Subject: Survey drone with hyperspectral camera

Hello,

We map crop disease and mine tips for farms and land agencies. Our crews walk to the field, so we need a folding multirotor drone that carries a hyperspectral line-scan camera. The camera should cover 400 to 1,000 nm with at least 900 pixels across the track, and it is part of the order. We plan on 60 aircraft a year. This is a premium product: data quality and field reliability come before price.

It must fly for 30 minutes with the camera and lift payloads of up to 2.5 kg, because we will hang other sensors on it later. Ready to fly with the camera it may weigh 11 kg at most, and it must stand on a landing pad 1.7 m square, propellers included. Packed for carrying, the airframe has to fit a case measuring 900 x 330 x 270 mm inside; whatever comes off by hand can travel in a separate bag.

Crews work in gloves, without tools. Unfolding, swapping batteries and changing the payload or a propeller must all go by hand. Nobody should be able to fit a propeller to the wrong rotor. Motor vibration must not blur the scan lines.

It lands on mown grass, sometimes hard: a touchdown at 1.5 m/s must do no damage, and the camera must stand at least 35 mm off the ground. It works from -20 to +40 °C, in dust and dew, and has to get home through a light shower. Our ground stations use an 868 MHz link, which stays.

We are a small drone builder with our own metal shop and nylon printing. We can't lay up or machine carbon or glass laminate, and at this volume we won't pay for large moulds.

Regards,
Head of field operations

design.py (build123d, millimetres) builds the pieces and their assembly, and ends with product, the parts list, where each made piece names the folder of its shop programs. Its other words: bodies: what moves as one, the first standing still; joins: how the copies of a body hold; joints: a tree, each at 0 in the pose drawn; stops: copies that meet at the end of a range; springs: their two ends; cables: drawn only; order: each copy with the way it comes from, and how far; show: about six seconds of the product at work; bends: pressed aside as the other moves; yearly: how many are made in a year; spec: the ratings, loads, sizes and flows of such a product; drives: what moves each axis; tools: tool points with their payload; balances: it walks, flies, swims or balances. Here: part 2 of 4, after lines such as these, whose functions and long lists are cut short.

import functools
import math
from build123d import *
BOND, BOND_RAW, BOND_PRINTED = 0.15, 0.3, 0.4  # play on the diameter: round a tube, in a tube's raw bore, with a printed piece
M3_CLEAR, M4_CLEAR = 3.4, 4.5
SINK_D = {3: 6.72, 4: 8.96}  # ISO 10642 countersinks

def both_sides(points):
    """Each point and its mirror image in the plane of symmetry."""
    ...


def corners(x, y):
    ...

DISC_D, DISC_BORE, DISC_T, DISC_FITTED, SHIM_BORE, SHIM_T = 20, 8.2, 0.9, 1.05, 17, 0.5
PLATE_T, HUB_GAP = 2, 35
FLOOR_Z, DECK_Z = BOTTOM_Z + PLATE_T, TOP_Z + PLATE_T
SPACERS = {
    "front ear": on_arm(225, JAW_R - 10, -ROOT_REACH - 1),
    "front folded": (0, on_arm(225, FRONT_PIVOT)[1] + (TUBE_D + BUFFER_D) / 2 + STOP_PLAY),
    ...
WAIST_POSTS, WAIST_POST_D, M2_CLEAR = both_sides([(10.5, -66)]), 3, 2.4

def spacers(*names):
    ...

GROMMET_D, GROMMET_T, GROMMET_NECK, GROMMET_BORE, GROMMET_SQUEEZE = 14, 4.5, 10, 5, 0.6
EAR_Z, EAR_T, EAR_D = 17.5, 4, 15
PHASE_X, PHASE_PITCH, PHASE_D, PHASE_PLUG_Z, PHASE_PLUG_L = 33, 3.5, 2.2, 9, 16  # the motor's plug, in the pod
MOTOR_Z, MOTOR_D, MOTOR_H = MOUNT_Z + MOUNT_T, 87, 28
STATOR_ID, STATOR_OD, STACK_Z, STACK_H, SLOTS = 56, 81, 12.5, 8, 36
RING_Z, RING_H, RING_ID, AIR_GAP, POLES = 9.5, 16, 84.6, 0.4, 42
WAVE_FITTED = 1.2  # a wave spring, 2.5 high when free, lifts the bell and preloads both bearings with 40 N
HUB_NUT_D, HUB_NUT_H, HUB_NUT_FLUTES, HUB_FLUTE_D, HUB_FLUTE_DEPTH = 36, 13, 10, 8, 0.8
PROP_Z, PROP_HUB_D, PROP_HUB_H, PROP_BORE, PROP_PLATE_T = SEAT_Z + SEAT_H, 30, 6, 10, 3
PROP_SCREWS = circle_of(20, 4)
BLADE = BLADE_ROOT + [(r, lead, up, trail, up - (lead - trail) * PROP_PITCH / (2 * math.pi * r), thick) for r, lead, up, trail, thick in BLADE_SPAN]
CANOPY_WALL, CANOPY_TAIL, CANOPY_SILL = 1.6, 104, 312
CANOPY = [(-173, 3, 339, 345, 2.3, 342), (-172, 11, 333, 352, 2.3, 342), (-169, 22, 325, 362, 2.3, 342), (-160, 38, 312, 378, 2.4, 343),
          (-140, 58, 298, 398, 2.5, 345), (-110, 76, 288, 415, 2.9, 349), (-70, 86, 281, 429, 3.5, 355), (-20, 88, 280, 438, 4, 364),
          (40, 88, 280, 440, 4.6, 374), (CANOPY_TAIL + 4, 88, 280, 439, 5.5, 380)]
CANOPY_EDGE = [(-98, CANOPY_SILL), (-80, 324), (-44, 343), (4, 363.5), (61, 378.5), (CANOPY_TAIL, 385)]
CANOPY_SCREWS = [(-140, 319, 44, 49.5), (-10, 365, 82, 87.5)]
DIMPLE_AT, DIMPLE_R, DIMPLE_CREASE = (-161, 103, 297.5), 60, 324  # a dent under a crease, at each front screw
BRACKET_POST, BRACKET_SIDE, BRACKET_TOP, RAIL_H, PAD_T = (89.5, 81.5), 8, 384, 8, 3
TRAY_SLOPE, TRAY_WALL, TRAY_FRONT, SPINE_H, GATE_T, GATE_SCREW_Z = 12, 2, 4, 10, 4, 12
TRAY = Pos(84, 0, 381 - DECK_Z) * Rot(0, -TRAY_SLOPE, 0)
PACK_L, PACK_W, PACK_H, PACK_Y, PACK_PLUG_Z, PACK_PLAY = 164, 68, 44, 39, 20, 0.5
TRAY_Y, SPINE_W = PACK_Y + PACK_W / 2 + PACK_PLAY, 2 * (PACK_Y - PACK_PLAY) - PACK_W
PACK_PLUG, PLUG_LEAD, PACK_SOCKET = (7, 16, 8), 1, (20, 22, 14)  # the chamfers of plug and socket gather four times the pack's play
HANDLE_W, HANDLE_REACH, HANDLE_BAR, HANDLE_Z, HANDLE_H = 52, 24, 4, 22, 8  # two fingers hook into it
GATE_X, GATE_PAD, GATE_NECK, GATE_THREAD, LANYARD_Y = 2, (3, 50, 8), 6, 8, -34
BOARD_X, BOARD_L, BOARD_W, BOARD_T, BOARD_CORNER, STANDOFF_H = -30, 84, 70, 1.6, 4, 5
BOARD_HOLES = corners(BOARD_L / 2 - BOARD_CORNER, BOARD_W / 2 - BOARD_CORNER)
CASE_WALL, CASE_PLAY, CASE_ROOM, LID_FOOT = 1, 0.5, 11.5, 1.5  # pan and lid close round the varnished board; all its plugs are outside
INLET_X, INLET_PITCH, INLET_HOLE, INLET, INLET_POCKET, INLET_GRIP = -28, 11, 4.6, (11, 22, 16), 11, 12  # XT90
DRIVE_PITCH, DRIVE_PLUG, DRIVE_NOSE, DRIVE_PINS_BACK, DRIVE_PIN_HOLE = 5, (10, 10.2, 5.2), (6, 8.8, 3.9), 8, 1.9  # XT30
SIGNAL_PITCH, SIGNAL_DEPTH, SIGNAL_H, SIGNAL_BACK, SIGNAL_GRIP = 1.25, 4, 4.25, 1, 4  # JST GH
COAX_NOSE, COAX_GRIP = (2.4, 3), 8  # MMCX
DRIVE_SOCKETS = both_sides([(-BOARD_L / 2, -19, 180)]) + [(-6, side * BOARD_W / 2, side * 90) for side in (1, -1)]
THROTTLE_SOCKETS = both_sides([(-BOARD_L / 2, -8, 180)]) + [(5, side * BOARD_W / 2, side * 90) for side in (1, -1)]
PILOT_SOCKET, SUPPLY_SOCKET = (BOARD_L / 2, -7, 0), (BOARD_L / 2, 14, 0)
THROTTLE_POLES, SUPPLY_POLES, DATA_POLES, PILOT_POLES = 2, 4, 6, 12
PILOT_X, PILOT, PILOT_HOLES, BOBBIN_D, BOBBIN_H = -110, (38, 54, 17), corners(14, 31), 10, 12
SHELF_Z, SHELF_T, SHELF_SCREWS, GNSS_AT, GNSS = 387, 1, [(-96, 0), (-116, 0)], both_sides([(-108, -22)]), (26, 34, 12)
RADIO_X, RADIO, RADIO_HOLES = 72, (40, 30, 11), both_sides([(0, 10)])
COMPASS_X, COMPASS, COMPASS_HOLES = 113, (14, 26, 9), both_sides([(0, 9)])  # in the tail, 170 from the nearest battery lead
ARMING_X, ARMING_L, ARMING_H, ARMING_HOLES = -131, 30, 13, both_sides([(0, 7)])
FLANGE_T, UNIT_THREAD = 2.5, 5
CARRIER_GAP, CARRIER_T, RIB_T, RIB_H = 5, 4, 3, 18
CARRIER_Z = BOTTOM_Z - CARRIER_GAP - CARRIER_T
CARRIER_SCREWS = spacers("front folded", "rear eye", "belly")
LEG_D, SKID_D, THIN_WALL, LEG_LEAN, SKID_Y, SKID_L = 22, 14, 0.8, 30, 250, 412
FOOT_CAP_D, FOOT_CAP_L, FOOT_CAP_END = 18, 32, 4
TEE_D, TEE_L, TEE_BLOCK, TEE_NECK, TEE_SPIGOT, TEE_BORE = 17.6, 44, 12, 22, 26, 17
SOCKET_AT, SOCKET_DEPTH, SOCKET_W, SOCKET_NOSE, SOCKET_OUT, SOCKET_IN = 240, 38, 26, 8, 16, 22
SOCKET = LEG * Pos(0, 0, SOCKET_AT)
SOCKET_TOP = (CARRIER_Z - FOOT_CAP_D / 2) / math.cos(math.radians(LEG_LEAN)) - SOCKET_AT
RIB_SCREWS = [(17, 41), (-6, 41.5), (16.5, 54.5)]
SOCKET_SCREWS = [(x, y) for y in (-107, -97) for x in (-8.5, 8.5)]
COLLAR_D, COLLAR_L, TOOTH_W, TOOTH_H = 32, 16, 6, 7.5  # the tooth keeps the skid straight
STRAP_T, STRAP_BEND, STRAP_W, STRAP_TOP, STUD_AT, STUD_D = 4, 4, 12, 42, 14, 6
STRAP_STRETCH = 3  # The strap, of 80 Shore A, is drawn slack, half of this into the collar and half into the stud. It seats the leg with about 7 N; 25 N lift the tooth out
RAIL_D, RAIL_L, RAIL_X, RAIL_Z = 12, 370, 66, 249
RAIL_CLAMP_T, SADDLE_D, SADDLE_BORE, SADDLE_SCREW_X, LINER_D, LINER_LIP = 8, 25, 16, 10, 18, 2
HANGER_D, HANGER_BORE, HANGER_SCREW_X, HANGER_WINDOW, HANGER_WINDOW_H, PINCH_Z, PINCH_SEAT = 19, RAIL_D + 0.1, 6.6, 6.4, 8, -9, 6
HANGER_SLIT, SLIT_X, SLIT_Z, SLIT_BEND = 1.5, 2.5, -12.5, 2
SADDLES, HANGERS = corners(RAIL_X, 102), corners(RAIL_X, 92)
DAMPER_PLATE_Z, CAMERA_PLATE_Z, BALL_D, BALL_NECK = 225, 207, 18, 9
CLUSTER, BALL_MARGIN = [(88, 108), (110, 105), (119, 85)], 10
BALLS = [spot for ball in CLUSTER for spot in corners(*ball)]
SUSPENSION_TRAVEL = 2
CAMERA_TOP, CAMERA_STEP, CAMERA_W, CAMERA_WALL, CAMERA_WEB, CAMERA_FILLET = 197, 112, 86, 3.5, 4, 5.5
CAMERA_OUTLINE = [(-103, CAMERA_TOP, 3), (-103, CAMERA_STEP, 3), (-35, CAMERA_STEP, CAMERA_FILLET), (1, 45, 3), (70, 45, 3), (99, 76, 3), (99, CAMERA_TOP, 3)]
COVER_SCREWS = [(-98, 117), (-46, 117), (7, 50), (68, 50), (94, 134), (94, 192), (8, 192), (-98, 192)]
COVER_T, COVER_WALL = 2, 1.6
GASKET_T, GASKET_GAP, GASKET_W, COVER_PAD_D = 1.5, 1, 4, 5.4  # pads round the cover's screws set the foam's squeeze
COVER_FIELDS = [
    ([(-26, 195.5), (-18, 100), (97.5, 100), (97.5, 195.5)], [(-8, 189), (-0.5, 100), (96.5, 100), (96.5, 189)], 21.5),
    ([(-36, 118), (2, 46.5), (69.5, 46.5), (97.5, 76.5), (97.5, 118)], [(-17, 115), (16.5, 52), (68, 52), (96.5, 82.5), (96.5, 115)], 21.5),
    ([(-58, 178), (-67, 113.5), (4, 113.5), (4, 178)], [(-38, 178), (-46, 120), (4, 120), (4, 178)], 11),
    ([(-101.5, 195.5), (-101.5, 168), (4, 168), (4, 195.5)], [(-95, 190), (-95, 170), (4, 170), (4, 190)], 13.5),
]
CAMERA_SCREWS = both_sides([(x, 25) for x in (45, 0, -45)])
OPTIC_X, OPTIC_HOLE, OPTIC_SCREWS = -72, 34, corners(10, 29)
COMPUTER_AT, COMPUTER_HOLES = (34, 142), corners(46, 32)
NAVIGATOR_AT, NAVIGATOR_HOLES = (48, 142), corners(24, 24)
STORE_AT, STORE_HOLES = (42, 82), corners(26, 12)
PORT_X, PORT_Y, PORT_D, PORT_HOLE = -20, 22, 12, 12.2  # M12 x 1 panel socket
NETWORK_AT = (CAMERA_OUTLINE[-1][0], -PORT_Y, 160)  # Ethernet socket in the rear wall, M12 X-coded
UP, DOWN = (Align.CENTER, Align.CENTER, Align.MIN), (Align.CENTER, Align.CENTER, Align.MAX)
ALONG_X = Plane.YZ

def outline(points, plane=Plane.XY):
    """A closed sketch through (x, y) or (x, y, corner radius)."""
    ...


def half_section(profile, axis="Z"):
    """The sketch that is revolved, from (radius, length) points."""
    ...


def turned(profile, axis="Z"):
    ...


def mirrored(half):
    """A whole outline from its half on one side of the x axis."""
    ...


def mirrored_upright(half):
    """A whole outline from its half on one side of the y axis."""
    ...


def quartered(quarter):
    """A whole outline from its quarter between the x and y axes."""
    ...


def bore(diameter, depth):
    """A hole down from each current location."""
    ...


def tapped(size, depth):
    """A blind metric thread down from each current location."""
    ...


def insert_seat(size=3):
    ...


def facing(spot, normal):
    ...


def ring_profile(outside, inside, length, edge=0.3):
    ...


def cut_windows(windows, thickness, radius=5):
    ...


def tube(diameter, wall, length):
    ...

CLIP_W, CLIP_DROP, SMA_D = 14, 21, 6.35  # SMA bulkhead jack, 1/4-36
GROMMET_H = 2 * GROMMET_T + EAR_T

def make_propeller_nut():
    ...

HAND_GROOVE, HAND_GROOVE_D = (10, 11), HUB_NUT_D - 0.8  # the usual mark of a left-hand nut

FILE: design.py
def make_left_hand_propeller_nut():
    with BuildPart() as part:
        add(make_propeller_nut())
        add(Pos(0, 0, HAND_GROOVE[0]) * ring(HUB_NUT_D + 1, HAND_GROOVE_D, HAND_GROOVE[1] - HAND_GROOVE[0]), mode=Mode.SUBTRACT)
    return part.part


PROPELLER_PLATE = ring_profile(PROP_HUB_D, 8, PROP_PLATE_T)


def make_propeller_plate():
    with BuildPart() as part:
        revolve(half_section(PROPELLER_PLATE), Axis.Z)
        with Locations(*[(x, y, PROP_PLATE_T) for x, y in PROP_SCREWS]):
            CounterSinkHole(M3_CLEAR / 2, SINK_D[3] / 2, counter_sink_angle=90)
    return part.part


# ================================================================ canopy and battery cradle, from the top of the deck
def canopy_section(x, half, keel, crown, fullness, widest):
    points = []
    for k in range(40):
        c, s = math.cos(2 * math.pi * k / 40 - math.pi / 2), math.sin(2 * math.pi * k / 40 - math.pi / 2)
        power, rise = (fullness, crown - widest) if s > 0 else (2.6, widest - keel)
        reach = (abs(c) ** power + abs(s) ** power) ** (-1 / power)
        points.append(Vector(x, half * reach * c, widest + rise * reach * s - DECK_Z))
    return Wire([Edge.make_spline(points, periodic=True, parameters=list(range(41)))])


def eased(rows, count):
    """Rows at even steps, on curves that pass through the given ones without overshooting."""
    steps = [math.hypot(b[0] - a[0], b[1] - a[1]) for a, b in zip(rows, rows[1:])]
    rates = [[(v - u) / h for u, v in zip(a, b)] for a, b, h in zip(rows, rows[1:], steps)]
    slopes = [rates[0], *([2 * p * q / (p + q) if p * q > 0 else 0 for p, q in zip(a, b)] for a, b in zip(rates, rates[1:])), rates[-1]]
    result = []
    for i in range(count):
        s, k = i * sum(steps) / (count - 1), 0
        while k < len(steps) - 1 and s > steps[k]:
            s, k = s - steps[k], k + 1
        t, h = s / steps[k], steps[k]
        result.append([(1 + 2 * t) * (1 - t) ** 2 * a + t * (1 - t) ** 2 * h * p + t * t * (3 - 2 * t) * b + t * t * (t - 1) * h * q
                       for a, b, p, q in zip(rows[k], rows[k + 1], slopes[k], slopes[k + 1])])
    return result


@functools.cache
def canopy_body(wall=0):
    rows = [(x + wall * max(0, (-x - 100) / 73), half - wall * min(1, half / 40), keel + wall * min(1, half / 40), crown - wall * min(1, half / 40), *rest)
            for x, half, keel, crown, *rest in CANOPY]
    return Solid.make_loft([canopy_section(*row) for row in eased(rows, 26)])


def canopy_dimples(wall=0):
    with BuildPart() as part:
        with Locations(*both_sides([(*DIMPLE_AT[:2], DIMPLE_AT[2] - DECK_Z)])):
            Sphere(DIMPLE_R + wall, rotation=(0, 0, 180))
        split(bisect_by=Plane.XY.offset(DIMPLE_CREASE + wall - DECK_Z), keep=Keep.BOTTOM)
    return part.part


def make_canopy():
    edge = [(x, z - DECK_Z) for x, z in CANOPY_EDGE]
    with BuildPart() as room:
        add(canopy_body(CANOPY_WALL))
        add(canopy_dimples(CANOPY_WALL), mode=Mode.SUBTRACT)
        for x, z, lug, _ in CANOPY_SCREWS:
            with Locations(*[facing((x, side * lug, z - DECK_Z), (0, -side, 0)) for side in (1, -1)]):
                bore(11, 30)
        # ledges that rest on the tray's rear pads
        with Locations(*both_sides([(BRACKET_POST[0] - 8, BRACKET_POST[1] + 8, BRACKET_TOP + PAD_T - DECK_Z)])):
            Box(8, 16, 4, align=UP, mode=Mode.SUBTRACT)
    with BuildPart() as part:
        add(canopy_body())
        add(canopy_dimples(), mode=Mode.SUBTRACT)
        add(room.part, mode=Mode.SUBTRACT)
        with BuildSketch(Plane.XZ):
            with BuildLine():
                Spline(*edge)
                Polyline(edge[-1], (CANOPY_TAIL, 200), (200, 200), (200, -60), (-200, -60), (-200, edge[0][1]), edge[0])
            make_face()
        extrude(amount=120, both=True, mode=Mode.SUBTRACT)
        for x, z, lug, seat in CANOPY_SCREWS:
            with Locations(*[facing((x, side * (seat + 15), z - DECK_Z), (0, side, 0)) for side in (1, -1)]):
                bore(7, 15)
                bore(M3_CLEAR, 16 + seat - lug)
    return part.part


def screw_post(spots, height):
    """Hollow posts that stand on the deck, each with its screw at the foot."""
    with Locations(*[(x, y, height) for x, y in spots]):
        bore(6.4, height - PAD_T)
        bore(M3_CLEAR, height)


TRAY_POST_H, TRAY_POST_THREAD = BRACKET_TOP - DECK_Z, 10


def make_tray_post():
    with BuildPart() as part:
        Box(BRACKET_SIDE, BRACKET_SIDE, TRAY_POST_H, align=UP)
        with Locations((0, 0, TRAY_POST_H)):
            tapped(3, TRAY_POST_THREAD)
        with Locations(Rot(180, 0, 0)):
            tapped(4, TRAY_POST_THREAD)
    return part.part


def make_left_battery_bracket():
    """Bonded round the foot of the tray's post."""
    (x, y), side, top = BRACKET_POST, BRACKET_SIDE, BRACKET_TOP - DECK_Z
    rail_y = SPACERS["front folded"][1]
    with BuildPart() as part:
        # foot rail along the deck
        shoe = side / 2 + 1.4
        extrude(outline([(-76, rail_y + 5, 3), (-76, rail_y - 5, 3), (66, rail_y - 5), (78, -y - shoe), (x + shoe, -y - shoe, 1), (x + shoe, -y + shoe), (x, rail_y + 5, 3)]), RAIL_H, dir=(0, 0, 1))
        with Locations((-40, rail_y, 0), (36, rail_y, 0)):
            Box(60, 7, RAIL_H - 1.5, align=UP, mode=Mode.SUBTRACT)
        screw_post([SPACERS["front folded"]], RAIL_H)
        with Locations(WAIST_POSTS[0]):
            Hole(2.3)
        with Locations((x + BOND_PRINTED / 2, -y, 0)):
            Box(side + BOND_PRINTED, side + BOND_PRINTED, top, align=UP, mode=Mode.SUBTRACT)
    return part.part


def make_right_battery_bracket():
    with BuildPart() as part:
        add(make_left_battery_bracket())
        mirror(about=Plane.XZ, mode=Mode.REPLACE)
    return part.part


def make_battery_tray():
    wall, slope = TRAY_WALL, Plane(TRAY)
    x, z, lug, _ = CANOPY_SCREWS[1]
    leg_top = (TRAY * Pos(-153, 0, 1)).position.Z
    with BuildPart() as part:
        # floor with its windows
        with BuildSketch(slope):
            add(outline(mirrored([(GATE_X + GATE_T, TRAY_Y + wall), (-146, TRAY_Y + wall), (-PACK_L - TRAY_FRONT, 58)])))
            with Locations(*both_sides([(-40, PACK_Y), (-108, PACK_Y)])):
                RectangleRounded(54, 46, 8, mode=Mode.SUBTRACT)
        extrude(amount=wall)
        # side walls, spine, and the hoop that holds the packs down
        with Locations(TRAY):
            with Locations(*both_sides([(-70.5, TRAY_Y + wall / 2, 0)])):
                Box(151, wall, 16, align=UP)
            Box(PACK_L, SPINE_W, SPINE_H, align=(Align.MAX, Align.CENTER, Align.MIN))
            with Locations((-14, 0, wall)):
                Box(PACK_L - 14, SPINE_W - 3, SPINE_H, align=(Align.MAX, Align.CENTER, Align.MIN), mode=Mode.SUBTRACT)
            with Locations((GATE_X, 0, 0)):
                Box(14, SPINE_W, GATE_SCREW_Z + 6, align=(Align.MAX, Align.CENTER, Align.MIN))
            with Locations((-PACK_L - TRAY_FRONT / 2, 0, 0)):
                Box(TRAY_FRONT, 116, PACK_PLUG_Z + 14, align=UP)
            with Locations(*both_sides([(-PACK_L - TRAY_FRONT / 2, PACK_Y, wall + PACK_PLUG_Z)])):
                Box(TRAY_FRONT, PACK_SOCKET[1] + BOND_PRINTED, PACK_SOCKET[2] + BOND_PRINTED, mode=Mode.SUBTRACT)
        with BuildSketch(Plane(TRAY * Pos(-88, 0, 0) * ALONG_X.location)):
            add(outline([(-TRAY_Y - wall, 0), (TRAY_Y + wall, 0), (TRAY_Y + wall, PACK_H + 2 * wall + PACK_PLAY, 6), (-TRAY_Y - wall, PACK_H + 2 * wall + PACK_PLAY, 6)]))
            add(outline([(-TRAY_Y, 0), (TRAY_Y, 0), (TRAY_Y, PACK_H + wall + PACK_PLAY, 4), (-TRAY_Y, PACK_H + wall + PACK_PLAY, 4)]), mode=Mode.SUBTRACT)
        extrude(amount=18)
        # front legs, rear pads and the canopy's lugs
        with Locations(*spacers("tray")):
            Cylinder(4.7, leg_top - 0.2, align=UP)
        screw_post(spacers("tray"), leg_top + 4)
        for side in (1, -1):
            with Locations((BRACKET_POST[0] - 4, side * (TRAY_Y + 6), BRACKET_TOP - DECK_Z)):
                Box(16, 12, PAD_T, align=UP)
            with Locations((BRACKET_POST[0], side * BRACKET_POST[1], BRACKET_TOP - DECK_Z + PAD_T)):
                bore(M3_CLEAR, PAD_T)
            with Locations(facing((x, side * lug, z - DECK_Z), (0, side, 0))):
                Cylinder(4.5, lug - TRAY_Y - 0.5, align=DOWN)
                insert_seat()
        with Locations(TRAY * facing((GATE_X, 0, GATE_SCREW_Z), (1, 0, 0))):
            insert_seat(4)
        with Locations(TRAY * facing((GATE_X, -TRAY_Y, 13), (0, 1, 0))):
            bore(2, wall)
        # bracket for the antennas' plate, on the front wall
        root, shelf, tip = [(TRAY * Pos(-PACK_L - 1, 0, height)).position for height in (14, 34)], SHELF_Z - DECK_Z, SHELF_SCREWS[1][0] - 5
        extrude(outline([*[(p.X, p.Z) for p in root], (root[1].X - 2, shelf), (tip, shelf), (tip, shelf - 7, 2)], Plane.XZ), 4, both=True)
        with Locations(*[(*spot, shelf) for spot in SHELF_SCREWS]):
            insert_seat()
    return part.part


LANYARD_HOLE = (LANYARD_Y, 14.5)


def make_battery_gate():
    """Lying flat: x across the craft, y up from the tray's underside. Its thread keeps the thumb screw captive."""
    half = [(TRAY_Y - 0.5, TRAY_WALL + 0.3, 1), (TRAY_Y - 0.5, 12, 3), (30, 20, 6)]
    with BuildPart() as part:
        extrude(outline(mirrored_upright(half)), GATE_T, dir=(0, 0, 1))
        with Locations((0, GATE_SCREW_Z)):
            Hole(4 / 2)
        with Locations(LANYARD_HOLE):
            Hole(1)
    return part.part


def make_nose_frame():
    x, z, lug, _ = CANOPY_SCREWS[0]
    height, (post_x, post_y) = z - DECK_Z + 5, SPACERS["nose"]
    with BuildPart() as part:
        with Locations(*spacers("nose")):
            Cylinder(4.7, height, align=UP)
        with Locations((post_x, 0, 0)):
            Box(2, -2 * post_y, height - 2, align=UP)
        for side in (1, -1):
            with Locations(facing((x, side * lug, z - DECK_Z), (0, side, 0))):
                Cylinder(4.2, lug + post_y - 1, align=DOWN)
                insert_seat()
        screw_post(spacers("nose"), height)
    return part.part


def make_ground_plane():
    with BuildPart() as part:
        extrude(outline(mirrored([(-138, 22, 6), (-118, 50, 6), (-90, 54, 3)])), SHELF_T, dir=(0, 0, 1))
        with Locations(*GNSS_AT):
            Hole(7)
        with Locations(*SHELF_SCREWS):
            Hole(M3_CLEAR / 2)
    return part.part


# ================================================================ power board and its case
def make_power_board():
    with BuildPart() as part:
        with BuildSketch():
            RectangleRounded(BOARD_L, BOARD_W, BOARD_CORNER)
        extrude(amount=BOARD_T)
        with Locations(*BOARD_HOLES):
            Hole(1.6)
        with Locations(*both_sides([(INLET_X, INLET_PITCH / 2)])):
            Hole(INLET_HOLE / 2)
        with Locations(*[Pos(x, y) * Rot(0, 0, heading) for x, y, heading in DRIVE_SOCKETS]), Locations(*both_sides([(-DRIVE_PINS_BACK, DRIVE_PITCH / 2)])):
            Hole(DRIVE_PIN_HOLE / 2)
    return part.part


def case_plan(margin, z):
    with BuildSketch(Plane.XY.offset(z)) as sketch:
        RectangleRounded(BOARD_L + 2 * margin, BOARD_W + 2 * margin, BOARD_CORNER + margin)
    return sketch.sketch


def make_board_pan():
    """The standoffs clamp its floor. Its rim reaches the board's top; what condenses in it drains at both ends."""
    depth = STANDOFF_H + BOARD_T - 0.1
    with BuildPart() as part:
        extrude(case_plan(CASE_PLAY + CASE_WALL, 0), CASE_WALL + depth)
        extrude(case_plan(CASE_PLAY, CASE_WALL), depth, mode=Mode.SUBTRACT)
        with Locations(*BOARD_HOLES):
            Hole(M3_CLEAR / 2)
        with GridLocations(54, 0, 2, 1):
            Hole(0.75)
    return part.part


def signal_width(poles):
    return SIGNAL_PITCH * (poles - 1) + 4.5


def make_board_lid():
    """The origin lies on the board's top. The plugs fill the notches of its wall, and a collar stands round the battery inlet."""
    top, well = CASE_ROOM + CASE_WALL, 3.4
    notches = ([(spot, *DRIVE_PLUG[1:]) for spot in DRIVE_SOCKETS] + [(spot, signal_width(THROTTLE_POLES), SIGNAL_H) for spot in THROTTLE_SOCKETS]
               + [(PILOT_SOCKET, signal_width(PILOT_POLES), SIGNAL_H), (SUPPLY_SOCKET, signal_width(SUPPLY_POLES), SIGNAL_H)])

    def wells(radius, z):
        with BuildSketch(Plane.XY.offset(z)) as sketch, Locations(*corners(BOARD_L / 2, BOARD_W / 2)):
            RectangleRounded(2 * (BOARD_CORNER + radius), 2 * (BOARD_CORNER + radius), radius)
        return sketch.sketch

    with BuildPart() as room:
        extrude(case_plan(CASE_PLAY, 0), CASE_ROOM)
        extrude(wells(well + CASE_WALL, 0), top, mode=Mode.SUBTRACT)
    with BuildPart() as part:
        extrude(case_plan(CASE_PLAY + CASE_WALL, 0), top)
        add(room.part, mode=Mode.SUBTRACT)
        extrude(wells(well, LID_FOOT), top, mode=Mode.SUBTRACT)
        with Locations(*BOARD_HOLES):
            Hole(M3_CLEAR / 2)
        with Locations((INLET_X, 0, CASE_ROOM)):
            Box(INLET[0] + CASE_PLAY + 2 * CASE_WALL, INLET[1] + CASE_PLAY + 2 * CASE_WALL, 4, align=UP)
            Box(INLET[0] + CASE_PLAY, INLET[1] + CASE_PLAY, 4, align=UP, mode=Mode.SUBTRACT)
        for (x, y, heading), width, height in notches:
            with Locations(Pos(x, y, 0) * Rot(0, 0, heading)):
                Box(6, width + CASE_PLAY, height + CASE_PLAY / 2, align=UP, mode=Mode.SUBTRACT)
    return part.part


# ================================================================ undercarriage
def clamp_screws(spots, reach):
    return [(x + side * reach, y) for x, y in spots for side in (1, -1)]


def make_payload_plate():
    """Its tabs take the legs' fore-and-aft moment; it is stronger than the skids, which bend first."""
    with BuildPart() as part:
        extrude(outline(quartered([(61, 58, 20), (81, 96, 6), (81, 108, 4), (50, 108, 4), (44, 80, 8), (24, 80, 8), (17, 121, 4)])), CARRIER_T, dir=(0, 0, 1))
        extrude(outline(quartered([(49, 32, 10), (30, 52, 10)])), CARRIER_T, dir=(0, 0, 1), mode=Mode.SUBTRACT)
        with Locations(*corners(60, 86)):
            Hole(7)
        with Locations(*CARRIER_SCREWS, *clamp_screws(SADDLES, SADDLE_SCREW_X)):
            Hole(M3_CLEAR / 2)
        with Locations(*both_sides(SOCKET_SCREWS)):
            Hole(M4_CLEAR / 2)
    return part.part


PAYLOAD_SPACER = ring_profile(9, M3_CLEAR, CARRIER_GAP)


def make_payload_spacer():
    return turned(PAYLOAD_SPACER)


# where the socket's screws pass a rib: across the craft, and down from the payload plate
RIB_HOLES = [(side * spot.Y, spot.Z - CARRIER_Z) for y, z in RIB_SCREWS for spot in [(SOCKET * Pos(0, y, z)).position] for side in (1, -1)]


def make_leg_rib():
    half = [(122, 0, 1), (122, -9, 4), (97, -25, 5), (86, -24, 8), (66, -RIB_H, 30)]
    with BuildPart() as part:
        extrude(outline(mirrored_upright(half)), RIB_T, dir=(0, 0, 1))
        with Locations(*RIB_HOLES):
            Hole(M4_CLEAR / 2)
    return part.part


def socket_side():
    rise = math.tan(math.radians(LEG_LEAN))
    return [(-SOCKET_OUT, SOCKET_NOSE), (SOCKET_W / 2, SOCKET_NOSE), (SOCKET_W / 2, 27, 6), (SOCKET_IN, 36, 3), (SOCKET_IN, SOCKET_TOP + SOCKET_IN * rise, 1), (-SOCKET_OUT, SOCKET_TOP - SOCKET_OUT * rise, 1)]


SOCKET_THREAD = 8.5
SOCKET_THREADS = ([facing((side * SOCKET_W / 2, y, z), (side, 0, 0)) for y, z in RIB_SCREWS for side in (1, -1)],
                  [SOCKET.inverse() * Pos(x, y, CARRIER_Z) for x, y in SOCKET_SCREWS])


def make_leg_socket():
    with BuildPart() as part:
        extrude(outline(socket_side(), ALONG_X), SOCKET_W / 2, both=True)
        Cylinder(SOCKET_W / 2 - 0.1, SOCKET_NOSE, align=UP)
        with Locations(Rot(180, 0, 0)):
            CounterSinkHole((LEG_D + BOND) / 2, LEG_D / 2 + 0.5, SOCKET_DEPTH + 0.5, 90)
        with Locations((0, SOCKET_W / 2, 0)):
            Box(TOOTH_W + 0.2, 8, TOOTH_H + 0.3, align=UP, mode=Mode.SUBTRACT)
        with Locations(*SOCKET_THREADS[0], *SOCKET_THREADS[1]):
            tapped(4, SOCKET_THREAD)
        with Locations(facing((0, -SOCKET_OUT, STUD_AT), (0, -1, 0))):
            bore(3, SOCKET_OUT)
    return part.part


# the strap bends round the collar's lower edge
LEG_COLLAR = [((LEG_D + BOND) / 2, 0), (COLLAR_D / 2, 0, STRAP_BEND), *ring_profile(COLLAR_D, LEG_D + BOND, COLLAR_L + TOOTH_H, 0.5)[3:]]


def make_leg_collar():
    with BuildPart() as part:
        revolve(half_section(LEG_COLLAR), Axis.Z)
        with BuildSketch(Plane.XY.offset(COLLAR_L)):
            Circle(COLLAR_D)
            Rectangle(TOOTH_W, COLLAR_D, align=(Align.CENTER, Align.MIN), mode=Mode.SUBTRACT)
        extrude(amount=TOOTH_H, mode=Mode.SUBTRACT)
    return part.part


STUD_NECK, STUD_H = STRAP_T + 0.3, STRAP_T + 1.3
STRAP_STUD = [(1.6, 0), (STUD_D / 2, 0), (STUD_D / 2, STUD_NECK), (STUD_D / 2 + 1.5, STUD_NECK), (STUD_D / 2 + 1.5, STUD_H - 0.3), (STUD_D / 2 + 1.2, STUD_H), (1.6, STUD_H)]


def make_strap_stud():
    return turned(STRAP_STUD)


STRAP_OUT = SOCKET_OUT + 0.2
STRAP_FOLD = STRAP_OUT - STRAP_BEND


def strap_ring():
    with BuildSketch() as sketch:
        Circle(COLLAR_D / 2)
        Rectangle(STRAP_W, STRAP_FOLD, align=(Align.CENTER, Align.MAX))
        Circle(LEG_D / 2 - 0.3, mode=Mode.SUBTRACT)
        with Locations((0, -STRAP_FOLD)):
            Rectangle(2 * LEG_D, LEG_D, align=(Align.CENTER, Align.MAX), mode=Mode.SUBTRACT)
    return sketch.sketch


def strap_tab():
    """The upright part, from the end of the bend."""
    top, hook = COLLAR_L + STRAP_TOP - STRAP_BEND, COLLAR_L + STUD_AT - STRAP_BEND - STRAP_STRETCH
    half = [(STRAP_W / 2, 0), (STRAP_W / 2 - 2.5, 4, 3), (STRAP_W / 2 - 2.5, 9, 4), (STRAP_W / 2, hook - 2, 8), (STRAP_W / 2, top, 4)]
    with BuildSketch() as sketch:
        add(outline(mirrored_upright(half)))
        add(outline([(0, hook - 14, 0.6), (STUD_D / 2, hook), (-STUD_D / 2, hook)]), mode=Mode.SUBTRACT)
        with Locations((0, hook)):
            Circle(STUD_D / 2, mode=Mode.SUBTRACT)
    return sketch.sketch


def make_leg_strap():
    """The origin lies on the leg's axis, under the collar."""
    with BuildPart() as part:
        extrude(strap_ring(), STRAP_T, dir=(0, 0, -1))
        with BuildSketch(ALONG_X), Locations((-STRAP_FOLD, STRAP_BEND)):
            Circle(STRAP_BEND + STRAP_T)
            Circle(STRAP_BEND, mode=Mode.SUBTRACT)
            Rectangle(10, 10, align=(Align.MAX, Align.MAX), mode=Mode.INTERSECT)
        extrude(amount=STRAP_W / 2, both=True)
        extrude(Pos(0, -STRAP_OUT, STRAP_BEND) * Rot(90, 0, 0) * strap_tab(), STRAP_T, dir=(0, -1, 0))
    return part.part


LEG_L = SOCKET_AT + SOCKET_DEPTH - TEE_NECK


def make_leg_tube():
    return tube(LEG_D, THIN_WALL, LEG_L)


def make_skid_tube():
    return tube(SKID_D, THIN_WALL, SKID_L)


TEE_SPIGOT_D = LEG_D - 2 * THIN_WALL - BOND_RAW


def tee_side(height):
    with BuildSketch(ALONG_X) as sketch:
        Circle(TEE_D / 2)
        add(outline(mirrored_upright([(TEE_D / 2, 0), (LEG_D / 2, TEE_BLOCK - 1), (LEG_D / 2, height)])))
    return sketch.sketch


def make_skid_tee():
    spigot, top = TEE_SPIGOT_D / 2, TEE_NECK + TEE_SPIGOT
    with BuildPart() as part:
        extrude(tee_side(TEE_BLOCK), LEG_D / 2, both=True)
        Cylinder(TEE_D / 2, TEE_L, rotation=(0, 90, 0))
        revolve(half_section([(0, TEE_BLOCK), (LEG_D / 2 - 0.1, TEE_BLOCK), (LEG_D / 2 - 0.1, TEE_NECK), (spigot, TEE_NECK), (spigot, top - 0.7), (spigot - 0.7, top), (0, top)]), Axis.Z)
        with Locations(ALONG_X.location):
            Hole((SKID_D + BOND) / 2)
        with Locations((0, 0, top)):
            bore(TEE_BORE, top - TEE_D / 2)
    return part.part


SKID_CAP = [(SKID_D / 2 - 0.25, 0), (SKID_D / 2 + 1, 0), (FOOT_CAP_D / 2, 8, 80), (FOOT_CAP_D / 2, FOOT_CAP_L - 8, 32), (SKID_D / 2, FOOT_CAP_L, 4), (0, FOOT_CAP_L),
            (0, FOOT_CAP_L - FOOT_CAP_END), (SKID_D / 2 - 0.25, FOOT_CAP_L - FOOT_CAP_END)]


def make_skid_cap():
    return turned(SKID_CAP)


# ================================================================ payload mount
def make_payload_rail():
    return tube(RAIL_D, THIN_WALL, RAIL_L)


PLUG_R = (RAIL_D - 2 * THIN_WALL - BOND_RAW) / 2
RAIL_PLUG = [(0, -8), (PLUG_R - 0.5, -8), (PLUG_R, -7), (PLUG_R, 0), (RAIL_D / 2, 0), (RAIL_D / 2, 1), (RAIL_D / 2 - 0.5, 1.5), (0, 1.5)]


def make_rail_plug():
    return turned(RAIL_PLUG)


RAIL_SADDLE_H, RAIL_HANGER_H, SADDLE_THREAD, HANGER_THREAD = CARRIER_Z - RAIL_Z, RAIL_Z - DAMPER_PLATE_Z - PLATE_T, 7, 4.8


def rail_saddle_section():
    """The origin lies on the rail, which runs along y."""
    with BuildSketch(Plane.XZ) as sketch:
        Circle(SADDLE_D / 2)
        add(outline(mirrored_upright([(SADDLE_D / 2, 0), (SADDLE_D / 2, 1, 5), (SADDLE_SCREW_X + 4, 7, 5), (SADDLE_SCREW_X + 4, RAIL_SADDLE_H)])))
    return sketch.sketch


def make_rail_saddle():
    with BuildPart() as part:
        extrude(rail_saddle_section(), RAIL_CLAMP_T / 2, both=True)
        with Locations(Plane.XZ.location):
            Hole(SADDLE_BORE / 2)
        with Locations(*[(*spot, RAIL_SADDLE_H) for spot in clamp_screws([(0, 0)], SADDLE_SCREW_X)]):
            tapped(3, SADDLE_THREAD)
    return part.part


def rail_hanger_section():
    """A ring on two bowed legs, without its bore and slit."""
    legs = mirrored_upright([(6.5, 0), (6.5, -10.5, 5), (10.2, -15, 6), (10.2, -RAIL_HANGER_H, 1)])
    with BuildSketch(Plane.XZ) as sketch:
        Circle(HANGER_D / 2)
        add(outline(legs[::-1]))
        offset(amount=2.2)
        offset(amount=-2.2)
        with Locations((0, -RAIL_HANGER_H)):
            SlotOverall(2 * HANGER_WINDOW_H, HANGER_WINDOW, rotation=90, mode=Mode.SUBTRACT)
    return sketch.sketch

def make_rail_hanger():
    """Its thumb screw draws the slit shut"""
    with BuildPart() as part:
        extrude(rail_hanger_section(), RAIL_CLAMP_T / 2, both=True)
        with Locations(Plane.XZ.location):
            Hole(HANGER_BORE / 2)
        with BuildSketch(Plane.XZ):
            with BuildLine():
                FilletPolyline((SLIT_X, 0), (SLIT_X, SLIT_Z), (HANGER_D, SLIT_Z), radius=SLIT_BEND)
                offset(amount=HANGER_SLIT / 2)
            make_face()
        extrude(amount=RAIL_CLAMP_T / 2, both=True, mode=Mode.SUBTRACT)
        with Locations(facing((HANGER_D / 2, 0, PINCH_Z), (1, 0, 0))):
            bore(6.5, HANGER_D / 2 - PINCH_SEAT)
            bore(M3_CLEAR, HANGER_D / 2 - SLIT_X)
            bore(3, HANGER_D)
        with Locations(*[facing((*spot, -RAIL_HANGER_H), (0, 0, -1)) for spot in clamp_screws([(0, 0)], HANGER_SCREW_X)]):
            tapped(3, HANGER_THREAD)
    return part.part


def mount_plate(quarter, windows, holes, hole_d):
    x, y = CLUSTER[2][0] + BALL_MARGIN, CLUSTER[0][1] + BALL_MARGIN
    cluster = [(x, 74, 10), (x, 97, 20), (117, y, 14), (77, y, 10)]
    with BuildPart() as part:
        extrude(outline(quartered(quarter[:1] + cluster + quarter[1:])), PLATE_T, dir=(0, 0, 1))
        cut_windows(windows, PLATE_T, 9)
        with Locations(*BALLS):
            Hole(BALL_NECK / 2)
        with Locations(*holes):
            Hole(hole_d / 2)
    return part.part


def make_damper_plate():
    return mount_plate([(88, 62, 20), (56, 99, 20)], [(0, 0, 158, 146), (0, 0, 96, 180)], clamp_screws(HANGERS, HANGER_SCREW_X), M3_CLEAR)


def make_camera_plate():
    return mount_plate([(78, 36, 30), (44, 70, 30)], [(x, 0, 30, 112) for x in (21, -21)] + [(x, y, 30, 24) for x, y in corners(87, 79)], CAMERA_SCREWS, M4_CLEAR)


CAMERA_SPACER = ring_profile(10, M4_CLEAR, CAMERA_PLATE_Z - CAMERA_TOP)


def make_camera_spacer():
    return turned(CAMERA_SPACER)


# ================================================================ camera: x as on the craft, y up, z out of its left side
def camera_room():
    with BuildSketch() as sketch:
        add(outline(CAMERA_OUTLINE))
        offset(amount=-CAMERA_WALL, kind=Kind.INTERSECTION)
        with Locations(*COVER_SCREWS):
            Circle(4, mode=Mode.SUBTRACT)
        with Locations(*{(x, CAMERA_TOP) for x, _ in CAMERA_SCREWS}):
            SlotCenterToCenter(18, 9, rotation=90, mode=Mode.SUBTRACT)
        offset(amount=-CAMERA_FILLET)
        offset(amount=CAMERA_FILLET)
    return sketch.sketch


def optics_bay():
    with BuildSketch() as sketch:
        add(camera_room())
        with Locations((-24, 0)):
            Rectangle(200, 400, align=(Align.MIN, Align.MIN), mode=Mode.SUBTRACT)
        offset(amount=-CAMERA_FILLET + 0.1)
        offset(amount=CAMERA_FILLET - 0.1)
    return sketch.sketch


UNITS = [(COMPUTER_AT, COMPUTER_HOLES), (NAVIGATOR_AT, NAVIGATOR_HOLES), (STORE_AT, STORE_HOLES)]
WEB_THREADS = [(at[0] + x, at[1] + y) for at, holes in UNITS for x, y in holes]
COVER_THREAD, CAMERA_THREAD = 7.5, 9.5


def make_camera_body():
    with BuildPart() as part:
        extrude(outline(CAMERA_OUTLINE), CAMERA_W / 2, both=True)
        for side in (1, -1):
            extrude(Pos(0, 0, side * CAMERA_WEB / 2) * camera_room(), CAMERA_W, dir=(0, 0, side), mode=Mode.SUBTRACT)
            with Locations(*[facing((x, y, side * CAMERA_W / 2), (0, 0, side)) for x, y in COVER_SCREWS]):
                tapped(3, COVER_THREAD)
        extrude(optics_bay(), CAMERA_WEB, both=True, mode=Mode.SUBTRACT)
        with Locations(*[(x, y, CAMERA_WEB) for x, y in WEB_THREADS]):
            bore(3, 2 * CAMERA_WEB)
        with Locations(*[facing((x, CAMERA_TOP, z), (0, 1, 0)) for x, z in CAMERA_SCREWS]):
            tapped(4, CAMERA_THREAD)
        with Locations(facing((PORT_X, CAMERA_TOP, -PORT_Y), (0, 1, 0)), facing((NETWORK_AT[0], NETWORK_AT[2], PORT_Y), (1, 0, 0))):
            bore(PORT_HOLE, CAMERA_WALL)
        with Locations(facing((OPTIC_X, CAMERA_STEP, 0), (0, -1, 0))):
            bore(OPTIC_HOLE, CAMERA_WALL + 6)
        with Locations(*[facing((OPTIC_X + x, CAMERA_STEP, z), (0, -1, 0)) for x, z in OPTIC_SCREWS]):
            bore(M3_CLEAR, CAMERA_WALL + 1)
    return part.part


def cover_fields(wall):
    """The raised fields with the wells of their screws; with a wall, the room inside them."""
    def plan(points, z):
        with BuildSketch(Plane.XY.offset(z)) as sketch:
            add(outline(points))
            if wall:
                offset(amount=-wall, kind=Kind.INTERSECTION)
        return sketch.sketch

    with BuildPart() as part:
        for foot, face, height in COVER_FIELDS:
            loft([plan(foot, 0 if wall else COVER_T), plan(face, height - wall)], ruled=True)
        with Locations(*COVER_SCREWS):
            Cylinder(5 + wall, 60, mode=Mode.SUBTRACT)
        with Locations((102, 145)):
            Box(32 + 2 * wall, 54 + 2 * wall, 60, mode=Mode.SUBTRACT)
    return part.part


def cover_plan(inset=0):
    with BuildSketch() as sketch:
        add(outline(CAMERA_OUTLINE))
        offset(amount=-1 - inset)
    return sketch.sketch


def make_cover_gasket():
    with BuildPart() as part:
        with BuildSketch():
            add(cover_plan())
            add(cover_plan(GASKET_W), mode=Mode.SUBTRACT)
            with Locations(*COVER_SCREWS):
                Circle(COVER_PAD_D / 2 + 3.2)
                Circle(COVER_PAD_D / 2, mode=Mode.SUBTRACT)
            add(cover_plan(), mode=Mode.INTERSECT)
        extrude(amount=GASKET_T)
    return part.part


@functools.cache
def make_left_camera_cover():
    with BuildPart() as part:
        extrude(cover_plan(), COVER_T, dir=(0, 0, 1))
        add(cover_fields(0))
        add(cover_fields(COVER_WALL), mode=Mode.SUBTRACT)
        with Locations(*COVER_SCREWS):
            Cylinder(COVER_PAD_D / 2, GASKET_GAP, align=DOWN)
            Hole(M3_CLEAR / 2)
    return part.part


def make_right_camera_cover():
    with BuildPart() as part:
        add(make_left_camera_cover())
        mirror(about=Plane.XY, mode=Mode.REPLACE)
    return part.part


# ================================================================ bought parts
def screw(standard, size, length):
    r = size / 2
    shank = [(0, -length), (0.76 * r, -length), (r, 0.24 * r - length)]
    if standard == "ISO4762":
        rim = {2: 1.9, 3: 2.75}[size]
        head, seat = [(r, 0), (rim, 0), (rim, size - 0.3), (rim - 0.25, size), (0, size)], size
    elif standard == "ISO7380":
        head, seat = [(r, 0), (1.9 * r, 0), (1.9 * r, 0.17 * r), (1.6 * r, 0.62 * r), (0.78 * r, 1.1 * r), (0, 1.1 * r)], 1.1 * r
    else:
        head, seat = [(r, r - SINK_D[size] / 2), (SINK_D[size] / 2, 0), (0, 0)], 0
    with BuildPart() as part:
        revolve(half_section(shank + head), Axis.Z)
        with BuildSketch(Plane.XY.offset(seat)):
            RegularPolygon(0.33 * size, 6, major_radius=False)
        extrude(amount=-0.35 * size, mode=Mode.SUBTRACT)
    return part.part


def ring(outside, inside, height):
    return turned([(inside / 2, 0), (outside / 2, 0), (outside / 2, height), (inside / 2, height)])


def make_stator():
    with BuildPart() as part:
        with BuildSketch(Plane.XY.offset(STACK_Z)):
            Circle(STATOR_ID / 2 + 2.5)
            with PolarLocations(STATOR_OD / 2 - 0.6, SLOTS):
                Rectangle(1, 5.2)
            with PolarLocations(STATOR_OD / 2 - 6, SLOTS):
                Rectangle(11, 2.4)
            Circle(STATOR_ID / 2, mode=Mode.SUBTRACT)
        extrude(amount=STACK_H)
        with Locations((0, 0, STACK_Z + STACK_H / 2)), PolarLocations(STATOR_OD / 2 - 5.5, SLOTS):
            Box(8, 4.8, STACK_H + 5)
    return part.part


def make_magnet_ring():
    inner = STATOR_OD / 2 + AIR_GAP
    with BuildPart() as part:
        add(Pos(0, 0, RING_Z) * ring(MOTOR_D, RING_ID, RING_H))
        add([Pos(0, 0, z) * ring(MOTOR_D + 1, MOTOR_D - 0.8, 0.8) for z in (RING_Z + 1.2, RING_Z + RING_H - 2.4)], mode=Mode.SUBTRACT)
        with Locations((0, 0, STACK_Z + STACK_H / 2)), PolarLocations(inner + 0.8, POLES):
            Box(1.6, 5, STACK_H + 2)
    return part.part


def blade_section(r, lead_y, lead_z, trail_y, trail_z, thick):
    nose, chord = Vector(r, lead_y, lead_z), Vector(0, trail_y - lead_y, trail_z - lead_z)
    normal = Vector(0, chord.Z, -chord.Y).normalized()
    foil = [(1, 0.06), (0.7, 0.42), (0.35, 0.62), (0.1, 0.42), (0, 0), (0.1, -0.3), (0.35, -0.3), (0.7, -0.14), (1, -0.06)]
    points = [nose + chord * along + normal * (thick * up) for along, up in foil]
    return Wire([Edge.make_spline(points, parameters=list(range(len(foil)))), Edge.make_line(points[-1], points[0])])


@functools.cache
def make_anticlockwise_propeller():
    blade = Solid.make_loft([blade_section(*row) for row in eased(BLADE, 36)])
    with BuildPart() as part:
        Cylinder(PROP_HUB_D / 2, PROP_HUB_H, align=UP)
        with PolarLocations(0, 2):
            add(blade)
        with Locations((0, 0, PROP_HUB_H)):
            bore(PROP_BORE, PROP_HUB_H)
        with Locations(*[(x, y, PROP_HUB_H) for x, y in PROP_SCREWS]):
            bore(3.2, PROP_HUB_H)
    return part.part


def make_clockwise_propeller():
    with BuildPart() as part:
        add(make_anticlockwise_propeller())
        mirror(about=Plane.XZ, mode=Mode.REPLACE)
    return part.part


def make_motor_grommet():
    r, neck, waist = GROMMET_D / 2, GROMMET_NECK / 2, GROMMET_T + EAR_T
    low, high = -GROMMET_SQUEEZE, GROMMET_H + GROMMET_SQUEEZE
    return turned([(GROMMET_BORE / 2, low), (r, low, 1.8), (r, GROMMET_T, 1.2), (neck, GROMMET_T), (neck, waist), (r, waist, 1.2), (r, high, 1.8), (GROMMET_BORE / 2, high)])


BALL_H = DAMPER_PLATE_Z - CAMERA_PLATE_Z - PLATE_T


def make_damper_ball():
    """The origin lies on the camera plate's upper face."""
    neck = BALL_NECK / 2 + 0.15
    lower = [(2.5, -PLATE_T - 2), (6.5, -PLATE_T - 2, 1), (6.5, -PLATE_T), (neck, -PLATE_T), (neck, 0), (6.5, 0), (BALL_D / 2, 4.5, 6)]
    hollow = [(2.5, BALL_H - 2), (BALL_D / 2 - 2, BALL_H - 6), (BALL_D / 2 - 2, 6), (2.5, 2)]
    return turned(lower + [(p[0], BALL_H - p[1], *p[2:]) for p in reversed(lower)] + hollow)


def make_tether():
    """A cable tie through a damper and round both plates' edges."""
    top, bottom, out = BALL_H + PLATE_T + 2, -PLATE_T - 2 - SUSPENSION_TRAVEL, BALL_MARGIN
    with BuildPart() as part:
        with BuildSketch(Plane.XZ):
            add(outline([(1.8, top, 0.5), (out, top, 2), (out, BALL_H - 2, 8), (out + 3.5, 2, 12), (out + 2, bottom - 0.5, 3), (7, bottom - 5.6, 0.5), (1.8, bottom - 0.6, 1)]))
            room = offset(amount=1)
            offset(room, amount=-1, mode=Mode.SUBTRACT)
        extrude(amount=1.2, both=True)
        with Locations((7, 0, bottom - 8)):
            Box(5, 4.5, 4)
    return part.part


def cased_unit(length, width, height, holes=(), flange=None, radius=2):
    """A cased module standing on z = 0, on a flange with screw holes."""
    with BuildPart() as part:
        with BuildSketch():
            RectangleRounded(length, width, radius)
        extrude(amount=height)
        chamfer(part.edges().group_by(Axis.Z)[-1], 1)
        if flange:
            with BuildSketch():
                RectangleRounded(*flange, 3)
            extrude(amount=FLANGE_T)
            with Locations(*holes):
                Hole(1.6)
    return part.part


def port(x, y, z, heading, rise=0):
    """The mouth of a socket; its plug comes in along x."""
    return Pos(x, y, z) * Rot(0, 0, heading) * Rot(0, -rise, 0)


def keyed(width, height, start, end):
    """The body of a plug, with two corners cut off so that it goes in one way only."""
    cut = height / 4
    with BuildPart() as part:
        extrude(outline(mirrored([(-width / 2, -height / 2), (width / 2 - cut, -height / 2), (width / 2, cut - height / 2)]), ALONG_X.offset(start)), end - start, dir=(1, 0, 0))
    return part.part


def signal_plug(poles):
    with BuildPart() as part:
        add(keyed(signal_width(poles) - 2, SIGNAL_H - 1.6, 1 - SIGNAL_DEPTH, 0))
        Box(SIGNAL_GRIP, signal_width(poles), SIGNAL_H - 0.25, align=(Align.MIN, Align.CENTER, Align.CENTER))
    return part.part


def signal_socket(poles):
    with BuildPart() as part:
        Box(SIGNAL_DEPTH, signal_width(poles), SIGNAL_H, align=(Align.MAX, Align.CENTER, Align.CENTER))
        add(signal_plug(poles), mode=Mode.SUBTRACT)
    return part.part


def make_coaxial_plug():
    return turned([(0, -COAX_NOSE[1]), (COAX_NOSE[0] / 2, -COAX_NOSE[1]), (COAX_NOSE[0] / 2, 0), (2, 0), (2, COAX_GRIP), (0, COAX_GRIP)], "X")


def make_drive_socket():
    with BuildPart() as part:
        Box(4, *DRIVE_PLUG[1:], align=(Align.MAX, Align.CENTER, Align.CENTER))
        add(keyed(*DRIVE_NOSE[1:], 0, DRIVE_NOSE[0]))
        with Locations(*both_sides([(0, DRIVE_PITCH / 2, -DRIVE_PLUG[2] / 2)])):
            Box(DRIVE_PINS_BACK + 1, 1.8, 3.5, align=(Align.MAX, Align.CENTER, Align.MIN))
            with Locations((-DRIVE_PINS_BACK, 0)):
                Cylinder(DRIVE_PIN_HOLE / 2 - 0.1, BOARD_T + 1, align=DOWN)
    return part.part


def make_drive_plug():
    with BuildPart() as part:
        add(keyed(*DRIVE_PLUG[1:], 0, DRIVE_PLUG[0]))
        add(keyed(*DRIVE_NOSE[1:], 0, DRIVE_NOSE[0]), mode=Mode.SUBTRACT)
    return part.part


def make_controller_plug():
    with BuildPart() as part:
        add(keyed(DRIVE_NOSE[1] + 4, DRIVE_NOSE[2], -DRIVE_NOSE[0], 0))
        add(keyed(DRIVE_PLUG[1] + 4, DRIVE_PLUG[2], 0, DRIVE_PLUG[0]))
    return part.part


def make_battery_plug():
    with BuildPart() as part:
        add(keyed(INLET[1] - 2, INLET[0] - 2, -INLET_POCKET, 0))
        add(keyed(INLET[1], INLET[0], 0, INLET_GRIP))
    return part.part


INLET_PORT = port(0, 0, INLET[2], 0, 90)


def make_battery_inlet():
    with BuildPart() as part:
        Box(*INLET, align=UP)
        add(INLET_PORT * make_battery_plug(), mode=Mode.SUBTRACT)
        with Locations(*both_sides([(0, INLET_PITCH / 2)])):
            Cylinder(INLET_HOLE / 2 - 0.1, BOARD_T + 1.5, align=DOWN)
    return part.part


def with_sockets(case, *plugs):
    with BuildPart() as part:
        add(case)
        add(plugs, mode=Mode.SUBTRACT)
    return part.part


PILOT_PORT = port(PILOT[0] / 2, -16, 9, 0)
PILOT_PORTS = {"radio": port(PILOT[0] / 2, 17, 6.5, 0), "compass": port(PILOT[0] / 2, 17, 12, 0), "camera": port(-6, PILOT[1] / 2, 10, 90),
               "right pack": port(6, PILOT[1] / 2, 10, 90), "left pack": port(6, -PILOT[1] / 2, 10, -90), "receiver": port(GNSS_AT[0][0] - PILOT_X, GNSS_AT[0][1], PILOT[2], 90, 90)}
RADIO_PORT, RADIO_COAX, COMPASS_PORT, GNSS_PORT = port(-8, 6, RADIO[2], 0, 90), port(-RADIO[0] / 2, -8, 3.5, 180), port(0, 0, COMPASS[2], 0, 90), port(0, 0, 0, 0, -90)
CONTROLLER_X, CONTROLLER = -25, (44, 18, 8)
CONTROLLER_PORT, LINK_PORT = port(-CONTROLLER[0] / 2, 0, CONTROLLER[2] / 2, 180), port(ARMING_L / 2, 0, ARMING_H / 2, 0)


def make_autopilot():
    return with_sockets(cased_unit(*PILOT, PILOT_HOLES, (PILOT[0], 72)), PILOT_PORT * signal_plug(PILOT_POLES), *[place * signal_plug(DATA_POLES) for place in PILOT_PORTS.values()])


def make_speed_controller():
    return with_sockets(cased_unit(*CONTROLLER), CONTROLLER_PORT * make_controller_plug())


def make_satellite_receiver():
    return with_sockets(cased_unit(*GNSS, radius=6), GNSS_PORT * signal_plug(DATA_POLES))


def make_satellite_antenna():
    return with_sockets(cased_unit(*GNSS, radius=6), GNSS_PORT * make_coaxial_plug())


def make_battery_pack():
    """The origin lies under its rear face."""
    with BuildPart() as part:
        with BuildSketch(ALONG_X):
            RectangleRounded(PACK_W, PACK_H, 5, align=(Align.CENTER, Align.MIN))
        extrude(amount=-PACK_L)
        chamfer(part.edges().group_by(Axis.X)[0], 2.5)
        with Locations((-PACK_L - PACK_PLUG[0] / 2, 0, PACK_PLUG_Z)):
            Box(*PACK_PLUG)
        chamfer(part.edges().group_by(Axis.X)[0], PLUG_LEAD)
        with BuildSketch(Plane.XY.offset(HANDLE_Z)):
            RectangleRounded(2 * HANDLE_REACH, HANDLE_W, 10)
            RectangleRounded(2 * (HANDLE_REACH - HANDLE_BAR), HANDLE_W - 2 * HANDLE_BAR, 10 - HANDLE_BAR, mode=Mode.SUBTRACT)
        extrude(amount=HANDLE_H)
    return part.part


def make_pack_socket():
    with BuildPart() as part:
        Box(*PACK_SOCKET, align=(Align.MAX, Align.CENTER, Align.CENTER))
        with Locations((-TRAY_FRONT - 1, 0, 0)):
            Box(2, PACK_SOCKET[1] + 6, PACK_SOCKET[2] + 6)
        Box(2 * PACK_PLUG[0] + 1, *PACK_PLUG[1:], mode=Mode.SUBTRACT)
        chamfer(part.faces().sort_by(Axis.X)[-1].inner_wires()[0].edges(), PLUG_LEAD)
    return part.part


def threads_below(spots):
    with Locations(*[facing((x, y, 0), (0, 0, -1)) for x, y in spots]):
        bore(3, UNIT_THREAD)


def make_radio():
    with BuildPart() as part:
        add(with_sockets(cased_unit(*RADIO), RADIO_PORT * signal_plug(DATA_POLES), RADIO_COAX * make_coaxial_plug()))
        threads_below(RADIO_HOLES)
    return part.part


def make_compass():
    with BuildPart() as part:
        add(with_sockets(cased_unit(*COMPASS), COMPASS_PORT * signal_plug(DATA_POLES)))
        threads_below(COMPASS_HOLES)
    return part.part


def make_arming_socket():
    with BuildPart() as part:
        Box(ARMING_L, INLET[1], ARMING_H, align=UP)
        threads_below(ARMING_HOLES)
        add([make_arming_key(), LINK_PORT * make_battery_plug()], mode=Mode.SUBTRACT)
    return part.part


def make_arming_key():
    face = -ARMING_L / 2
    with BuildPart() as part:
        with Locations((face + 5, 0, ARMING_H / 2)):
            Box(10, 18, 9)
        extrude(outline(mirrored([(face, 11), (face - 18, 9, 5)]), Plane.XY.offset(1.5)), 10, dir=(0, 0, 1))
        with Locations((face - 11, 0, 0)):
            Hole(3.5)
    return part.part


STANDOFF_STUD, STANDOFF_THREAD = 6, 4


def make_standoff():
    with BuildPart() as part:
        with BuildSketch():
            RegularPolygon(5.5 / 2, 6, major_radius=False)
        extrude(amount=STANDOFF_H)
        Cylinder(3 / 2, STANDOFF_STUD, align=DOWN)
        with Locations((0, 0, STANDOFF_H)):
            bore(3, STANDOFF_THREAD)
    return part.part


def make_waist_post():
    with BuildPart() as part:
        Cylinder(WAIST_POST_D / 2, HUB_GAP, align=UP)
        with Locations((0, 0, HUB_GAP), Rot(180, 0, 0)):
            bore(2, UNIT_THREAD)
    return part.part


def make_bobbin():
    with BuildPart() as part:
        Cylinder(BOBBIN_D / 2, BOBBIN_H, align=UP)
        with Locations((0, 0, BOBBIN_H), Rot(180, 0, 0)):
            bore(3, UNIT_THREAD)
    return part.part


def o_ring(inside, outside, cord):
    """As it lies between two diameters."""
    with BuildPart() as part:
        Torus((inside + outside) / 4, cord / 2)
    return part.part


def make_disc_spring():
    cone = DISC_FITTED - DISC_T
    return turned([(DISC_D / 2, 0), (DISC_D / 2, DISC_T), (DISC_BORE / 2, DISC_FITTED), (DISC_BORE / 2, cone)])


def make_wave_spring():
    """With two waves"""
    outside, inside, strip = 19.2, 16.2, 0.3
    wave = [(x, (WAVE_FITTED - strip) * math.cos(math.pi * x / 18) ** 2) for x in range(-12, 13, 3)]
    upper = [(x, z + strip) for x, z in wave]
    with BuildPart() as part:
        with BuildSketch(Plane.XZ):
            with BuildLine():
                Spline(*wave)
                Line(wave[-1], upper[-1])
                Spline(*upper)
                Line(upper[0], wave[0])
            make_face()
        extrude(amount=outside, both=True)
        add(Pos(0, 0, -1) * ring(outside, inside, WAVE_FITTED + 2), mode=Mode.INTERSECT)
    return part.part


def make_phase_plug():
    """Both halves as one piece"""
    with BuildPart() as part:
        with BuildSketch():
            SlotOverall(13, 5.4, rotation=90)
            with GridLocations(0, PHASE_PITCH, 1, 3):
                Circle(PHASE_D / 2, mode=Mode.SUBTRACT)
        extrude(amount=PHASE_PLUG_L)
    return part.part


def make_rail_liner():
    neck, rim, way, side = SADDLE_BORE / 2 + 0.1, LINER_D / 2, RAIL_D / 2 - 0.1, RAIL_CLAMP_T / 2
    return turned(mirrored([(way, -side - LINER_LIP, 0.8), (rim, -side - LINER_LIP, 1), (rim, -side), (neck, -side)]))


PINCH_L = 12


def make_thumb_screw():
    return turned([(0, -PINCH_L), (1.5, -PINCH_L), (1.5, 0), (3, 0), (3, 5), (6, 5), (6, 7.5, 0.6), (0, 7.5)])


def make_captive_screw():
    tip = -GATE_NECK - GATE_THREAD
    return turned([(0, tip), (2, tip), (2, -GATE_NECK), (1.4, -GATE_NECK), (1.4, 0), (4, 0), (4, 6), (8, 6), (8, 9.5, 0.6), (0, 9.5)])


def make_antenna_jack():
    with BuildPart() as part:
        with Locations((0, 0, 7)):
            Cylinder(SMA_D / 2, 17, align=DOWN)
        with BuildSketch():
            RegularPolygon(4, 6, major_radius=False)
        extrude(amount=-2)
    return part.part


def make_antenna_plug():
    """With the knuckle that the whip folds by, drawn stiff"""
    with BuildPart() as part:
        revolve(half_section([(SMA_D / 2, -3.5), (5, -3.5), (5, -11.5), (4.5, -12), (4.5, -23), (0, -23), (0, -10.5), (SMA_D / 2, -10.5)]), Axis.Z)
        with Locations((0, 0, -17)):
            Cylinder(5.8, 10, rotation=(90, 0, 0))
        with Locations(*[facing((0, side * 5, -17), (0, side, 0)) for side in (1, -1)]):
            bore(4, 0.4)
        with Locations((0, 0, -7)), PolarLocations(5.3, 8):
            Cylinder(0.8, 7, mode=Mode.SUBTRACT)
    return part.part


def make_antenna_whip():
    return turned([(0, -23), (4.5, -23), (4.5, -48), (2, -59), (2, -147), (3, -148), (3, -164, 2), (0, -164)])


C_MOUNT = 25.4  # C-mount, 1 inch x 32


def make_spectrograph():
    """The origin lies on the optical axis, on the body's floor."""
    with BuildPart() as part:
        Box(28, 68, 9, align=UP)
        with Locations((0, 0, 9)):
            Cylinder(20, 32, align=UP)
        with Locations((1, 0, 41)):
            Box(42, 60, 25, align=UP)
        with Locations(Rot(180, 0, 0)):
            bore(C_MOUNT, 6)
        with Locations(*[facing((x, y, 0), (0, 0, -1)) for x, y in OPTIC_SCREWS]):
            bore(3, 6)
    return part.part


def make_lens_barrel():
    return turned([(0, 4), (C_MOUNT / 2, 4), (C_MOUNT / 2, 0), (16, 0), (16, -5), (26, -5), (26, -22), (27.5, -23), (27.5, -25), (26, -25), (26, -33), (28, -33), (29, -40), (29, -48), (27, -52), (22, -52), (14.5, -45), (16, -45), (16, -44), (0, -44)])


def make_focus_ring():
    with BuildPart() as part:
        revolve(half_section([(26, -33), (28, -33), (28, -25), (26, -25)]), Axis.Z)
        with Locations((0, 0, -29)), PolarLocations(28, 18):
            Box(0.8, 0.6, 8, mode=Mode.SUBTRACT)
    return part.part


def make_front_element():
    return turned([(0, -44), (16, -44), (16, -45), (14.5, -45), (8, -46.6, 20), (0, -47)])


def make_camera_socket():
    return turned([(0, -12), (PORT_D / 2, -12), (PORT_D / 2, 0), (8, 0), (8, 3), (5, 3), (5, 8), (0, 8)])


def make_network_socket():
    """With its sealing cap screwed on."""
    return turned([(0, -12), (PORT_D / 2, -12), (PORT_D / 2, 0), (8, 0), (8, 3), (7, 3), (7, 10, 1), (0, 10)])


PAYLOAD_PLUG_L = 33


def make_payload_plug():
    return turned([(0, -3), (3.5, -3), (3.5, 3), (5, 3), (5, PAYLOAD_PLUG_L - 10), (4, PAYLOAD_PLUG_L), (0, PAYLOAD_PLUG_L)])


def make_payload_socket():
    return turned([(0, -12), (PORT_D / 2, -12), (PORT_D / 2, 0), (8, 0), (8, 3), (3.5, 3), (3.5, -3), (0, -3)])


def hex_nut(size, across, height):
    with BuildPart() as part:
        with BuildSketch():
            RegularPolygon(across / 2, 6, major_radius=False)
            Circle(size / 2, mode=Mode.SUBTRACT)
        extrude(amount=height)
    return part.part
